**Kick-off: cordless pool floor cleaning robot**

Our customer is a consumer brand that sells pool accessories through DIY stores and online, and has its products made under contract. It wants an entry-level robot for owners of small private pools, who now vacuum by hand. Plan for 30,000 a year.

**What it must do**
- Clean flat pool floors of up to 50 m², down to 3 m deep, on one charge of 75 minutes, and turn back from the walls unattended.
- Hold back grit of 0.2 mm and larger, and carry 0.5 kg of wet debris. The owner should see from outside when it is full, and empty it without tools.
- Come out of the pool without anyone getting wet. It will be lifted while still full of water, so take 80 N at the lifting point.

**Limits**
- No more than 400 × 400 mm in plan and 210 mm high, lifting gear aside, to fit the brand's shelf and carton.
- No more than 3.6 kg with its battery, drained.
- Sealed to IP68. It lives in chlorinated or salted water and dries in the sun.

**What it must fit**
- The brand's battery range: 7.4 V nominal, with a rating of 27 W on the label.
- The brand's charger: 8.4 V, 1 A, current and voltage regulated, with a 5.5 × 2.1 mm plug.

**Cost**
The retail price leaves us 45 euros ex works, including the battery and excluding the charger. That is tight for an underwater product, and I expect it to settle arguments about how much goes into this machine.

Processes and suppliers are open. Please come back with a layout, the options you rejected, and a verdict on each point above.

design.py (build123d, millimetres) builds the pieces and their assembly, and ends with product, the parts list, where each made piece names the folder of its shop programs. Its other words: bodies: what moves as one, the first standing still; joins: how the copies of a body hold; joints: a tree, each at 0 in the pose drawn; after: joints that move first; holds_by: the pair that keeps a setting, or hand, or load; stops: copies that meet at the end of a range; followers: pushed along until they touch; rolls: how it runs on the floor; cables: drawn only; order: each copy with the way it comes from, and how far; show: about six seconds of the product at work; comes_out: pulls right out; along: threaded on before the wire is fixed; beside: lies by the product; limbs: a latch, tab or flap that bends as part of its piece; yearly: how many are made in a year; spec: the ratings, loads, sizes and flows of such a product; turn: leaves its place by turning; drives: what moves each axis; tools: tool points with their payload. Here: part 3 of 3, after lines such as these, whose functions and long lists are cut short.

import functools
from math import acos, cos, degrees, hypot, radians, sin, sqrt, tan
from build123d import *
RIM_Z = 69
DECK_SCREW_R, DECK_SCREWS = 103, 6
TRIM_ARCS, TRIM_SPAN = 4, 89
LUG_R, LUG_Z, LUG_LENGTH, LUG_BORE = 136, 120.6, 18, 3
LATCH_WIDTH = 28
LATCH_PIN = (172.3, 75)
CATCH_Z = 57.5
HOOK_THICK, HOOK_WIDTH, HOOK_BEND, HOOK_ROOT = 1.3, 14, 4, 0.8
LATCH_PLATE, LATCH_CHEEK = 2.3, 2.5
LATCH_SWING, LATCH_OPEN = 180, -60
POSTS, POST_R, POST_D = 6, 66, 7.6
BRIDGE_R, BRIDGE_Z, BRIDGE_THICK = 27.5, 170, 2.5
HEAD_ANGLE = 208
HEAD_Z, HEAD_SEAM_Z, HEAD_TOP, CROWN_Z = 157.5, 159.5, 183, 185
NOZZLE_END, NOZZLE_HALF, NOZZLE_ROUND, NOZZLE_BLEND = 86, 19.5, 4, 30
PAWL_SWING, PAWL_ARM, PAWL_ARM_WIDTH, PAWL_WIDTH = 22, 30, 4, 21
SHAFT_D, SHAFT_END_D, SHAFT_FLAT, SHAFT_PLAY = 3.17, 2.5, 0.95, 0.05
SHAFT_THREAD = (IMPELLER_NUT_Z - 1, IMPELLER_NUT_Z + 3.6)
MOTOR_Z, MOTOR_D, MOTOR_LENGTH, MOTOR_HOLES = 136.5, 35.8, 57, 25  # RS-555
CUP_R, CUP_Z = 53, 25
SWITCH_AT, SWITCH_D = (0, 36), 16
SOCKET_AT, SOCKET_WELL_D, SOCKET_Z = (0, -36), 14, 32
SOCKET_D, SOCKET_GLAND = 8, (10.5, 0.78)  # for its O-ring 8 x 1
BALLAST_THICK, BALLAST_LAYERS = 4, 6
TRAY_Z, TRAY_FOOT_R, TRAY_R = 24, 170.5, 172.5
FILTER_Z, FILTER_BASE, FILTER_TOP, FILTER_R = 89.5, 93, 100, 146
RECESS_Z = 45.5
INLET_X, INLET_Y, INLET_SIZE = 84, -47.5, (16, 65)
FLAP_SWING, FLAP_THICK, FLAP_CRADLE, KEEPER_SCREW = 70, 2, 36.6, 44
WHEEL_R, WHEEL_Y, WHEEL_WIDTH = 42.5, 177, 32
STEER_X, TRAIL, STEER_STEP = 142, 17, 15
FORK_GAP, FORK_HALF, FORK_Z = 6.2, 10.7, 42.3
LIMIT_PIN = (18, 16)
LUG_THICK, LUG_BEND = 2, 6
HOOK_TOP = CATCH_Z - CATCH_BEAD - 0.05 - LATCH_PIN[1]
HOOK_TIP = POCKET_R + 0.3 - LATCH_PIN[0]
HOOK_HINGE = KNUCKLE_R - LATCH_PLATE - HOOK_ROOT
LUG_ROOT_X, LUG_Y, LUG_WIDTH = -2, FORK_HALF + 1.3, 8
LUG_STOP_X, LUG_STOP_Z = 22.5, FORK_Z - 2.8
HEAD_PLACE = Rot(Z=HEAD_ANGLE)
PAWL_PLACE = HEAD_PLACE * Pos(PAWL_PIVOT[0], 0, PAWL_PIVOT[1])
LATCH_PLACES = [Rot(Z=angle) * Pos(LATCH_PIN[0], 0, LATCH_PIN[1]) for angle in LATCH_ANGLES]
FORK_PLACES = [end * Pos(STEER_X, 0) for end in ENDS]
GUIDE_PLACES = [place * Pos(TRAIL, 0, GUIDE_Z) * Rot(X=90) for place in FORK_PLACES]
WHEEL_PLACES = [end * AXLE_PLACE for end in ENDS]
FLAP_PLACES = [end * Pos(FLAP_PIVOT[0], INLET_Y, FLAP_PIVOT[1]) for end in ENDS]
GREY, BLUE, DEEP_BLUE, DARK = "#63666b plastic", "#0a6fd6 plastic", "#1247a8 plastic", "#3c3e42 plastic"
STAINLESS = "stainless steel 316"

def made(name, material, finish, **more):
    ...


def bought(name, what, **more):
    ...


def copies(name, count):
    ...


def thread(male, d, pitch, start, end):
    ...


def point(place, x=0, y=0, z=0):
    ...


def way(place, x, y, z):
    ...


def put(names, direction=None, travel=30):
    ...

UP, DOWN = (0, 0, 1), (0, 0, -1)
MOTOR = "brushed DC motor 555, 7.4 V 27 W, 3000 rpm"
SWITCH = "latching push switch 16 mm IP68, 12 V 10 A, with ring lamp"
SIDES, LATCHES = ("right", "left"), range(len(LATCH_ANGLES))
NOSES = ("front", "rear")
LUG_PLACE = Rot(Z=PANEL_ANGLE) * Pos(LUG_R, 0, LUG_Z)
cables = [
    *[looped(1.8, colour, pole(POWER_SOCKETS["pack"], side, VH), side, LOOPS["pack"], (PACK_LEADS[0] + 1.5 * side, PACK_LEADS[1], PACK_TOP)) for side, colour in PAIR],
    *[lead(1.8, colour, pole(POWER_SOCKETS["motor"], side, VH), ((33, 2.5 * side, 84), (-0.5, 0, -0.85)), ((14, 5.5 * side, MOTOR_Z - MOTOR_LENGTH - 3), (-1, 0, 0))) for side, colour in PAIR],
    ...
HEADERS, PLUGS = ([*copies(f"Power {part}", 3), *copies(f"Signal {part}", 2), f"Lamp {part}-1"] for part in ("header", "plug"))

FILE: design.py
DRIVE_UNIT = ["Drive lid-1", *copies("Water electrode", 2), *copies("Electrode O-ring", 2), *copies("Electrode tag", 2), *copies("Electrode nut", 2), "Hub gasket-1", "Gap filler-1",
              *copies("Shaft seal", 2), "Pump motor-1", "Motor mount-1", *copies("Motor screw", 2), *copies("Mount screw", 4), "Control board-1", *copies("Board screw", 4),
              *HEADERS, *PLUGS, "Drive cup-1", "Housing O-ring-1", *copies("Housing screw", POSTS),
              *copies("Ballast plate", 2 * BALLAST_LAYERS), *copies("Foam pad", 2), "Battery pack-1", "Pack clamp-1", *copies("Clamp screw", 4), "Desiccant bag-1",
              "Switch-1", "Switch O-ring-1", "Switch nut-1", "Charging socket-1", "Socket O-ring-1", "Socket nut-1"]
OPEN = {f"latch {k + 1}": LATCH_OPEN for k in LATCHES}

product = {
    "name": "Cordless jet-driven pool floor cleaner",
    "yearly": 30000,
    "pieces": {
        **made("Tray", "PC", "clear grey"),
        **made("Cover", "ABS", GREY, set=True),
        **made("Deck", "ABS", GREY),
        **made("Cord panel", "ABS", GREY),
        **made("Trim arc", "ABS", BLUE),
        **made("Latch", "PC", "clear"),
        **made("Manifold", "PC", "clear"),
        **made("Collar", "PC", "clear"),
        **made("Head shell", "PC", "clear"),
        **made("Head floor", "PC", "clear"),
        **made("Pawl", "acetal (POM)", "white plastic"),
        **made("Head bush", "acetal (POM)", DEEP_BLUE),
        **made("Pivot bridge", "acetal (POM)", DEEP_BLUE),
        **made("Head pin", STAINLESS, "stainless steel"),
        **made("Impeller", "PP-GF30", DEEP_BLUE),
        **made("Impeller boss", "sintered stainless steel", "stainless steel"),
        **made("Drive lid", "PC-ABS", DEEP_BLUE),
        **made("Drive cup", "PC-ABS", DEEP_BLUE),
        **made("Motor mount", "aluminium A380", "aluminium"),
        **made("Control board", "FR4", "green"),
        **made("Pack clamp", "ABS", "black plastic"),
        **made("Ballast plate", "mild steel S235", "zinc steel"),
        **made("Foam pad", "foam", "black foam"),
        **made("Socket cap", "silicone", "black rubber"),
        **made("Filter frame", "ABS", "#8b8e93 plastic"),
        **made("Filter mesh", "fabric", "white fabric"),  # woven nylon with 180 um openings, drawn as a closed sheet
        **made("Drain mesh", "fabric", "white fabric"),  # the same weave
        **made("Inlet flap", "TPU", DARK),  # a polyether grade of 1.15 g/cm3, so that it sinks shut
        **made("Flap keeper", "ABS", GREY),
        **made("Floor blade", "TPE", DARK),
        **made("Drain valve", "silicone", "#ecebe6 plastic"),
        **made("Stub axle", STAINLESS, "stainless steel"),
        **made("Wheel hub", "ABS", GREY),
        **made("Tyre", "TPE", BLUE),
        **made("Wheel cap", "ABS", GREY),
        **made("Fork", "acetal (POM)", GREY),
        **made("Guide pin", STAINLESS, "stainless steel"),
        **made("Guide wheel", "ABS", DARK),
        **made("Retrieval ring", "PP", BLUE),  # unfilled, so that it floats, and UV-stabilised
        **bought("Pump motor", MOTOR, finish="steel", material="steel", grams=150, threads=[thread(False, 3, 0.5, (x, 0, 0), (x, 0, -5)) for x in (-MOTOR_HOLES / 2, MOTOR_HOLES / 2)]),
        **bought("Motor rotor", MOTOR, finish="stainless steel", material=STAINLESS, grams=75, threads=[thread(True, SHAFT_END_D, 0.45, *((0, 0, z - MOTOR_Z) for z in SHAFT_THREAD))]),
        **bought("Shaft seal", "radial shaft seal 3.17 x 9.5 x 3.2, FKM, greased", finish="black rubber", material="rubber FKM", grams=0.3),
        **bought("Gap filler", "thermally conductive silicone gap filler, 2 W/m K, dispensed", finish="pink rubber", material="silicone", grams=11),
        **bought("Water electrode", "ISO7045 M4x12", material=STAINLESS),
        **bought("Electrode O-ring", "ORING 4x1", material="silicone"),
        **bought("Electrode tag", "crimp ring terminal M4, tinned", finish="tin", material="copper", grams=0.5),
        **bought("Electrode nut", "ISO4032 M4"),
        **bought("Rim gasket", "soft EPDM sponge strip 5 x 5, 10 kPa at 30 %, self-adhesive, joined to a ring of 283", finish="black foam", material="foam", grams=3),
        **bought("Hub gasket", "soft EPDM sponge strip 5 x 5, 10 kPa at 30 %, self-adhesive, joined to a ring of 113", finish="black foam", material="foam", grams=1),
        **bought("Battery pack", "Li-ion battery pack 2S2P 18650, 7.4 V 5200 mAh, sleeved, with protection board and thermistor", finish="#6fb0e8 plastic", grams=200),
        **bought("Switch", SWITCH, finish="white plastic", material="PC", grams=10, threads=[thread(True, SWITCH_D, 1, (0, 0, 0), (0, 0, -14))]),
        **bought("Switch button", SWITCH, finish="white plastic", material="PC", grams=1),
        **bought("Switch nut", "panel nut M16 x 1", finish="brass", material="brass", grams=3, threads=[thread(False, SWITCH_D, 1, (0, 0, 0), (0, 0, 3))]),
        **bought("Switch O-ring", "ORING 16x1.5", material="silicone"),
        **bought("Housing O-ring", "ORING 110x3", material="silicone"),
        **bought("Charging socket", "sealed DC socket 5.5 x 2.1, M8 x 1, IP68, 12 V 3 A", finish="black plastic", material="PBT-GF30", grams=3, threads=[thread(True, SOCKET_D, 1, (0, 0, 0), (0, 0, -8))]),
        **bought("Socket O-ring", "ORING 8x1", material="silicone"),
        **bought("Socket nut", "ISO4035 M8x1"),
        **bought("Power header", "JST B2P-VH board connector, 10 A", finish="white plastic", material="PA6", grams=0.8),
        **bought("Power plug", "JST VHR-2N plug, 10 A", finish="white plastic", material="PA6", grams=0.6),
        **bought("Signal header", "JST B2B-XH-A board connector, 3 A", finish="white plastic", material="PA6", grams=0.3),
        **bought("Signal plug", "JST XHP-2 plug, 3 A", finish="white plastic", material="PA6", grams=0.2),
        **bought("Lamp header", "JST B2B-PH-K-S board connector, 2 A", finish="white plastic", material="PA6", grams=0.2),
        **bought("Lamp plug", "JST PHR-2 plug, 2 A", finish="white plastic", material="PA6", grams=0.1),
        **bought("Desiccant bag", "silica gel sachet 2 g, self-adhesive", finish="white paper", material="paper", grams=2),
        **bought("Bridge insert", "INSERT M3x5.7", material=STAINLESS),
        **bought("Thrust washer", "NYLON M4"),
        **bought("Impeller nut", "ISO10511 M2.5", material=STAINLESS),
        **bought("Wheel clip", "DIN6799 5", material=STAINLESS),
        **bought("Pawl weight", "centre-grooved pin ISO 8742 6 x 24, A4", finish="stainless steel", material=STAINLESS, grams=5.4),  # drawn without the grooves that key it
        **bought("Latch pin", "ISO2338 2x35", material=STAINLESS),
        **bought("Stem washer", "penny washer 4.3 x 15 x 1.2, A4", finish="stainless steel", material=STAINLESS, grams=1.5),
        **bought("Motor screw", "ISO7045 M3x6"),
        **{name: {"bought": "TAPPING 3.9x16", "material": STAINLESS} for name in ("Stem screw", "Housing screw", "Unit screw", "Clamp screw")},
        **{name: {"bought": "TAPPING 2.9x9.5", "material": STAINLESS} for name in ("Keeper screw", "Panel screw", "Deck screw", "Bridge screw", "Mount screw", "Board screw")},
    },
    "bodies": {
        "tray": ["Tray-1"],
        **{f"{side} wheel": [f"Wheel hub-{k + 1}", f"Tyre-{k + 1}", f"Wheel cap-{k + 1}"] for k, side in enumerate(SIDES)},
        **{f"{nose} fork": [f"Fork-{k + 1}", f"Guide pin-{k + 1}", f"Stem washer-{k + 1}", f"Stem screw-{k + 1}"] for k, nose in enumerate(NOSES)},
        **{f"{nose} guide wheel": [f"Guide wheel-{k + 1}"] for k, nose in enumerate(NOSES)},
        **{f"{nose} flap": [f"Inlet flap-{k + 1}"] for k, nose in enumerate(NOSES)},
        "filter": ["Filter frame-1", "Filter mesh-1", "Rim gasket-1"],
        "cover": ["Cover-1", *copies("Trim arc", TRIM_ARCS), "Cord panel-1", *copies("Panel screw", 2), "Deck-1", *copies("Deck screw", DECK_SCREWS), *copies("Latch pin", 4), "Manifold-1", "Collar-1",
                  "Pivot bridge-1", "Bridge insert-1", *copies("Bridge screw", 3), "Head pin-1", "Thrust washer-1", *copies("Unit screw", POSTS), *DRIVE_UNIT],
        **{f"latch {k + 1}": [f"Latch-{k + 1}"] for k in LATCHES},
        "impeller": ["Motor rotor-1", "Impeller-1", "Impeller boss-1", "Impeller nut-1"],
        "head": ["Head shell-1", "Head floor-1", "Head bush-1"],
        "pawl": ["Pawl-1", "Pawl weight-1"],
        "button": ["Switch button-1"],
        "socket cap": ["Socket cap-1"],
    },
    "joins": [
        *[[f"Stub axle-{k}", "Tray-1", "press"] for k in (1, 2)],
        *[[f"Tyre-{k}", f"Wheel hub-{k}", "overmould"] for k in (1, 2)],
        *[[f"Wheel cap-{k}", f"Wheel hub-{k}", "snap"] for k in (1, 2)],
        *[[f"Guide pin-{k}", f"Fork-{k}", "press"] for k in (1, 2)],
        *[[name, "Tray-1", "snap"] for name in copies("Floor blade", 4)],
        *[[name, "Tray-1", "snap"] for name in copies("Drain valve", 4)],
        *[[name, "Tray-1", "glue"] for name in copies("Drain mesh", 4)],  # light-cured acrylate, inside and outside the ring of ports
        *[[name, "Cover-1", "snap"] for name in copies("Trim arc", TRIM_ARCS)],
        *[["Cover-1", name, "stake"] for name in copies("Latch pin", 4)],
        *[[name, "Drive lid-1", "press"] for name in copies("Shaft seal", 2)],
        *[[name, "Control board-1", "solder"] for name in HEADERS],
        *[[plug, header, "press"] for plug, header in zip(PLUGS, HEADERS)],  # they also latch in their headers
        ["Filter frame-1", "Filter mesh-1", "overmould"],
        ["Rim gasket-1", "Filter frame-1", "glue"],
        ["Hub gasket-1", "Drive cup-1", "glue"],
        ["Gap filler-1", "Motor mount-1", "glue"],
        ["Impeller-1", "Impeller boss-1", "overmould"],
        ["Pawl weight-1", "Pawl-1", "press"],
        ["Collar-1", "Manifold-1", "weld"],  # both welds are ultrasonic
        ["Head floor-1", "Head shell-1", "weld"],
        ["Head bush-1", "Head shell-1", "press"],  # it is also trapped between the head's roof and the bridge
        ["Bridge insert-1", "Pivot bridge-1", "press"],  # a knurled insert, set hot
        ["Head pin-1", "Bridge insert-1", "glue"],  # thread lock: the head turns the way that would undo it
        *[[name, "Pump motor-1", "glue"] for name in copies("Motor screw", 2)],  # thread lock
        ["Desiccant bag-1", "Pack clamp-1", "glue"],
        *[[name, "Battery pack-1", "glue"] for name in copies("Foam pad", 2)],
    ],
    "joints": [
        *[{"name": f"{side} wheel", "type": "hinge", "on": "tray", "moves": f"{side} wheel", "at": point(place, z=-WHEEL_WIDTH / 2), "axis": [0, 1, 0]} for side, place in zip(SIDES, WHEEL_PLACES)],
        *[{"name": f"{nose} steering", "type": "hinge", "on": "tray", "moves": f"{nose} fork", "at": point(place, z=RECESS_Z), "axis": list(UP), "range": [-STEER_STEP, STEER_STEP],
           "after": {f"{nose} lug": LUG_BEND}, "holds_by": [f"Fork-{k + 1}", "Tray-1"]} for k, (nose, place) in enumerate(zip(NOSES, FORK_PLACES))],
        *[{"name": f"{nose} guide wheel", "type": "hinge", "on": f"{nose} fork", "moves": f"{nose} guide wheel", "at": point(place), "axis": [0, 1, 0]} for nose, place in zip(NOSES, GUIDE_PLACES)],
        *[{"name": f"{nose} flap", "type": "hinge", "on": "tray", "moves": f"{nose} flap", "at": point(place), "axis": way(place, 0, -1, 0), "range": [0, FLAP_SWING], "holds_by": "load"} for nose, place in zip(NOSES, FLAP_PLACES)],
        # shut, the latches hold the cover, and the cover the filter; a hand holds them only when they are lifted off
        {"name": "cover", "type": "slide", "on": "tray", "moves": "cover", "at": [0, 0, RIM_Z], "axis": list(UP), "range": [0, 100], "comes_out": True, "after": OPEN, "holds_by": "hand"},
        {"name": "filter", "type": "slide", "on": "tray", "moves": "filter", "at": [0, 0, FILTER_Z], "axis": list(UP), "range": [0, 20], "comes_out": True, "after": {**OPEN, "cover": 100}, "holds_by": "hand"},
        *[{"name": f"latch {k + 1}", "type": "hinge", "on": "cover", "moves": f"latch {k + 1}", "at": point(place), "axis": way(place, 0, 1, 0), "range": [-LATCH_SWING, 0], "holds_by": [f"Latch-{k + 1}", "Tray-1"]} for k, place in enumerate(LATCH_PLACES)],
        {"name": "impeller", "type": "hinge", "on": "cover", "moves": "impeller", "at": [0, 0, MOTOR_Z], "axis": list(UP)},
        # the swirl turns the head one way, until the pawl meets one of two lugs that point the nozzle ahead or astern
        {"name": "head", "type": "hinge", "on": "cover", "moves": "head", "at": [0, 0, HEAD_TOP - 2], "axis": list(UP), "holds_by": "load"},
        {"name": "pawl", "type": "hinge", "on": "head", "moves": "pawl", "at": point(PAWL_PLACE), "axis": way(HEAD_PLACE, 0, -1, 0), "range": [0, PAWL_SWING], "holds_by": "load"},
        {"name": "button", "type": "slide", "on": "cover", "moves": "button", "at": [*SWITCH_AT, CUP_Z], "axis": list(UP), "range": [0, 2], "holds_by": ["Switch button-1", "Switch-1"]},
        {"name": "socket cap", "type": "slide", "on": "cover", "moves": "socket cap", "at": [*SOCKET_AT, CUP_Z], "axis": list(DOWN), "range": [0, 10], "comes_out": True, "holds_by": ["Socket cap-1", "Drive cup-1"]},
    ],
    "limbs": [
        *[{"name": f"{nose} lug", "of": f"Fork-{k + 1}", "box": [[LUG_ROOT_X + 0.5, FORK_HALF + 1, LUG_STOP_Z + 0.4], [35, 25, RECESS_Z + 3]], "at": point(place, LUG_ROOT_X + 0.5, LIMIT_PIN[1], FORK_Z + LUG_THICK / 2),
           "axis": way(place, 0, 1, 0), "range": [0, LUG_BEND]} for k, (nose, place) in enumerate(zip(NOSES, FORK_PLACES))],
        *[{"name": f"hook {k + 1}", "of": f"Latch-{k + 1}", "box": [[HOOK_TIP - 1, -HOOK_WIDTH / 2 - 0.3, HOOK_TOP - HOOK_THICK - 0.3], [HOOK_HINGE, HOOK_WIDTH / 2 + 0.3, HOOK_TOP + 2]],
           "at": point(place, HOOK_HINGE, 0, HOOK_TOP - HOOK_THICK / 2), "axis": way(place, 0, -1, 0), "range": [0, HOOK_BEND]} for k, place in enumerate(LATCH_PLACES)],
    ],
    "followers": [{"joint": f"hook {k + 1}", "between": [f"hook {k + 1}", "Tray-1"], "toward": -1} for k in LATCHES],
    "stops": [
        *[{"joint": f"{nose} flap", "at": FLAP_SWING, "between": [f"Inlet flap-{k + 1}", f"Flap keeper-{k + 1}"]} for k, nose in enumerate(NOSES)],
        {"joint": "pawl", "at": 0, "between": ["Pawl-1", "Head shell-1"]},
        {"joint": "pawl", "at": PAWL_SWING, "between": ["Pawl-1", "Head floor-1"]},
    ],
    "drives": [{"joint": "impeller", "by": ["Pump motor-1", "Motor rotor-1"], "rated": 0.055, "peak": 0.22, "speed": 18000}],
    # the payload is wet debris, which lies all over the tray's floor
    "tools": [{"on": "Tray-1", "at": [INLET_X, INLET_Y, TRAY_Z], "payload_kg": 0.5}],
    # no wheel is driven: the jet's 2.3 N push it
    "rolls": {"along": [1, 0, 0], "wheels": [*[[f"{side} wheel", f"Tyre-{k + 1}"] for k, side in enumerate(SIDES)], *[[f"{nose} guide wheel", f"Guide wheel-{k + 1}"] for k, nose in enumerate(NOSES)]]},
    "beside": ["Retrieval ring-1"],
    "cables": cables,
    "order": [
        {"group": "motor", "steps": [put(["Pump motor-1", "Motor rotor-1"]), put("Motor mount-1", UP, 50), put(copies("Motor screw", 2), UP, 40), put("Gap filler-1", UP, 30)]},
        {"group": "board", "steps": [put("Control board-1"), put(HEADERS, DOWN)]},
        {"group": "lid", "steps": [put("Drive lid-1"), put(copies("Electrode O-ring", 2), UP, 15), put(copies("Water electrode", 2), UP, 25), put(copies("Electrode tag", 2), DOWN, 40), put(copies("Electrode nut", 2), DOWN, 40),
                                   put("Shaft seal-2", DOWN, 50), put("Shaft seal-1", DOWN, 50), put("@motor", DOWN, 70), put(copies("Mount screw", 4), DOWN, 70),
                                   put("@board", DOWN, 50), put(copies("Board screw", 4), DOWN, 60), put(PLUGS, DOWN, 45)]},
        {"group": "pack", "steps": [put("Battery pack-1"), put("Foam pad-1", DOWN, 10), put("Foam pad-2", UP, 10)]},
        {"group": "switch", "steps": [put(["Switch-1", "Switch button-1"]), put("Switch O-ring-1", UP, 40)]},
        {"group": "socket", "steps": [put("Charging socket-1"), put("Socket O-ring-1", UP, 20)]},
        {"group": "drive unit", "steps": [
            put("Drive cup-1"), put("@switch", DOWN, 40), put("Switch nut-1", UP, 85), put("@socket", DOWN, 25), put("Socket nut-1", UP, 80), put("Socket cap-1", DOWN, 10),
            *[put([f"Ballast plate-{2 * k + 1}", f"Ballast plate-{2 * k + 2}"], UP, 85) for k in range(BALLAST_LAYERS)],
            put("@pack", UP, 85), put("Pack clamp-1", UP, 65), put(copies("Clamp screw", 4), UP, 80), put("Desiccant bag-1", UP, 40),
            put("Housing O-ring-1", UP, 10), put("@lid", UP, 40), put(copies("Housing screw", POSTS), DOWN, 105), put("Hub gasket-1", DOWN, 80)]},
        {"group": "manifold", "steps": [put("Manifold-1"), put("Collar-1", UP, 10)]},
        {"group": "bridge", "steps": [put("Pivot bridge-1"), put("Bridge insert-1", UP, 10)]},
        {"group": "head shell", "steps": [put("Head shell-1"), put("Head bush-1", DOWN)]},
        {"group": "pawl", "steps": [put("Pawl-1"), put("Pawl weight-1", way(HEAD_PLACE, 0, 1, 0))]},
        {"group": "impeller", "steps": [put("Impeller boss-1"), put("Impeller-1", UP)]},
        {"group": "head", "steps": [put("Head floor-1"), put("@pawl", UP, 20), put("@head shell", UP)]},
        {"group": "top", "steps": [
            put("Cover-1"), put(copies("Trim arc", TRIM_ARCS), UP), put("Cord panel-1", UP), put(copies("Panel screw", 2), DOWN, 50), put("Deck-1", UP), put(copies("Deck screw", DECK_SCREWS), DOWN, 50),
            put("@manifold", UP, 10), put("@drive unit", DOWN, 105), put(copies("Unit screw", POSTS), DOWN, 115), put("@impeller", UP), put("Impeller nut-1", UP, 10), put("@bridge", UP, 10),
            put(copies("Bridge screw", 3), UP, 20), put("@head", UP), put("Thrust washer-1", UP, 10), put("Head pin-1", UP, 15)]},
        {"group": "filter", "steps": [put("Filter mesh-1"), put("Filter frame-1", UP), put("Rim gasket-1", UP, 10)]},
        *[{"group": f"{side} wheel", "steps": [put(f"Wheel hub-{k + 1}"), put(f"Tyre-{k + 1}", UP)]} for k, side in enumerate(SIDES)],
        *[{"group": f"{nose} guide", "steps": [put(f"Fork-{k + 1}"), put(f"Guide wheel-{k + 1}", DOWN, 40), put(f"Guide pin-{k + 1}", way(place, 0, 1, 0), 25)]} for k, (nose, place) in enumerate(zip(NOSES, FORK_PLACES))],
        *[{"group": f"latch {k + 1}", "steps": [put(f"Latch-{k + 1}"), put(f"Latch pin-{k + 1}", way(place, 0, 1, 0), 35)]} for k, place in enumerate(LATCH_PLACES)],
        put("Tray-1"),
        *[step for k, (side, place) in enumerate(zip(SIDES, WHEEL_PLACES)) for step in (
            put(f"Stub axle-{k + 1}", way(place, 0, 0, 1), 40), put(f"@{side} wheel", way(place, 0, 0, 1), 40),
            {"put": [f"Wheel clip-{k + 1}"], "path": [way(place, -8, 0, 0), way(place, 0, 0, 12)]}, put(f"Wheel cap-{k + 1}", way(place, 0, 0, 1), 12))],
        *[put(f"@{nose} guide", DOWN, 45) for nose in NOSES],
        put(copies("Stem washer", 2), UP), put(copies("Stem screw", 2), UP, 45),
        put(copies("Inlet flap", 2), UP, 45), put(copies("Flap keeper", 2), UP, 45), put(copies("Keeper screw", 4), UP, 50),
        put(copies("Floor blade", 4), DOWN, 12), put(copies("Drain mesh", 4), UP, 65), put(copies("Drain valve", 4), DOWN, 12),
        put("@filter", UP, 15), put("@top", UP, 85),
        *[{**put(f"@latch {k + 1}", way(place, 1, 0, 0), 15), "turn": {"at": point(place), "axis": way(place, 0, 1, 0), "angle": LATCH_OPEN}} for k, place in enumerate(LATCH_PLACES)],
        put("Retrieval ring-1", UP, 15),
    ],
    "show": [
        {"move": {"impeller": 720, "head": 360 - HEAD_ANGLE}, "seconds": 1},
        {"move": {"impeller": 1080, "pawl": PAWL_SWING, "front flap": 50, "rear flap": 50}, "seconds": 0.4},
        {"move": {"impeller": 2520, "roll": -300}, "seconds": 1.4, "steady": True},
        {"move": {"pawl": 0, "front flap": 0, "rear flap": 0}, "seconds": 0.4},
        {"move": {"impeller": 3240, "head": 540 - HEAD_ANGLE}, "seconds": 1},
        {"move": {"impeller": 3600, "pawl": PAWL_SWING, "front flap": 50, "rear flap": 50}, "seconds": 0.4},
        {"move": {"impeller": 5040, "roll": 0}, "seconds": 1.4, "steady": True},
        {"move": {"pawl": 0, "front flap": 0, "rear flap": 0, "front lug": LUG_BEND, "rear lug": LUG_BEND}, "seconds": 0.3},
        {"move": {"front steering": STEER_STEP, "rear steering": -STEER_STEP}, "seconds": 0.4},
        {"move": {"front lug": 0, "rear lug": 0}, "seconds": 0.2},
    ],
    "spec": {
        "size": [None, None, CROWN_Z], "grams": 3200, "volts": 7.4, "watts": 27, "ip": 68, "run_hours": 1.25,
        # lifted by its cord, full of water; hanging on edge, the water pushes tray and cover apart, and the lowest latch takes 55 N of it
        "loads": [{"on": "Cord panel-1", "newtons": 80, "way": list(UP), "at": point(LUG_PLACE, z=LUG_BORE)},
                  {"on": "Latch-4", "newtons": 55, "way": list(DOWN), "at": point(LATCH_PLACES[3], -1, (LATCH_WIDTH - LATCH_CHEEK) / 2, CATCH_Z - LATCH_PIN[1])}],
        "flows": [{"of": "water", "bar": 0.05, "in": [INLET_X, INLET_Y, TRAY_Z + 3], "out": point(HEAD_PLACE, NOZZLE_END - 3, 0, BRIDGE_Z), "open": {"front flap": FLAP_SWING, "rear flap": FLAP_SWING, "pawl": PAWL_SWING}, "bore": 8}],
    },
}
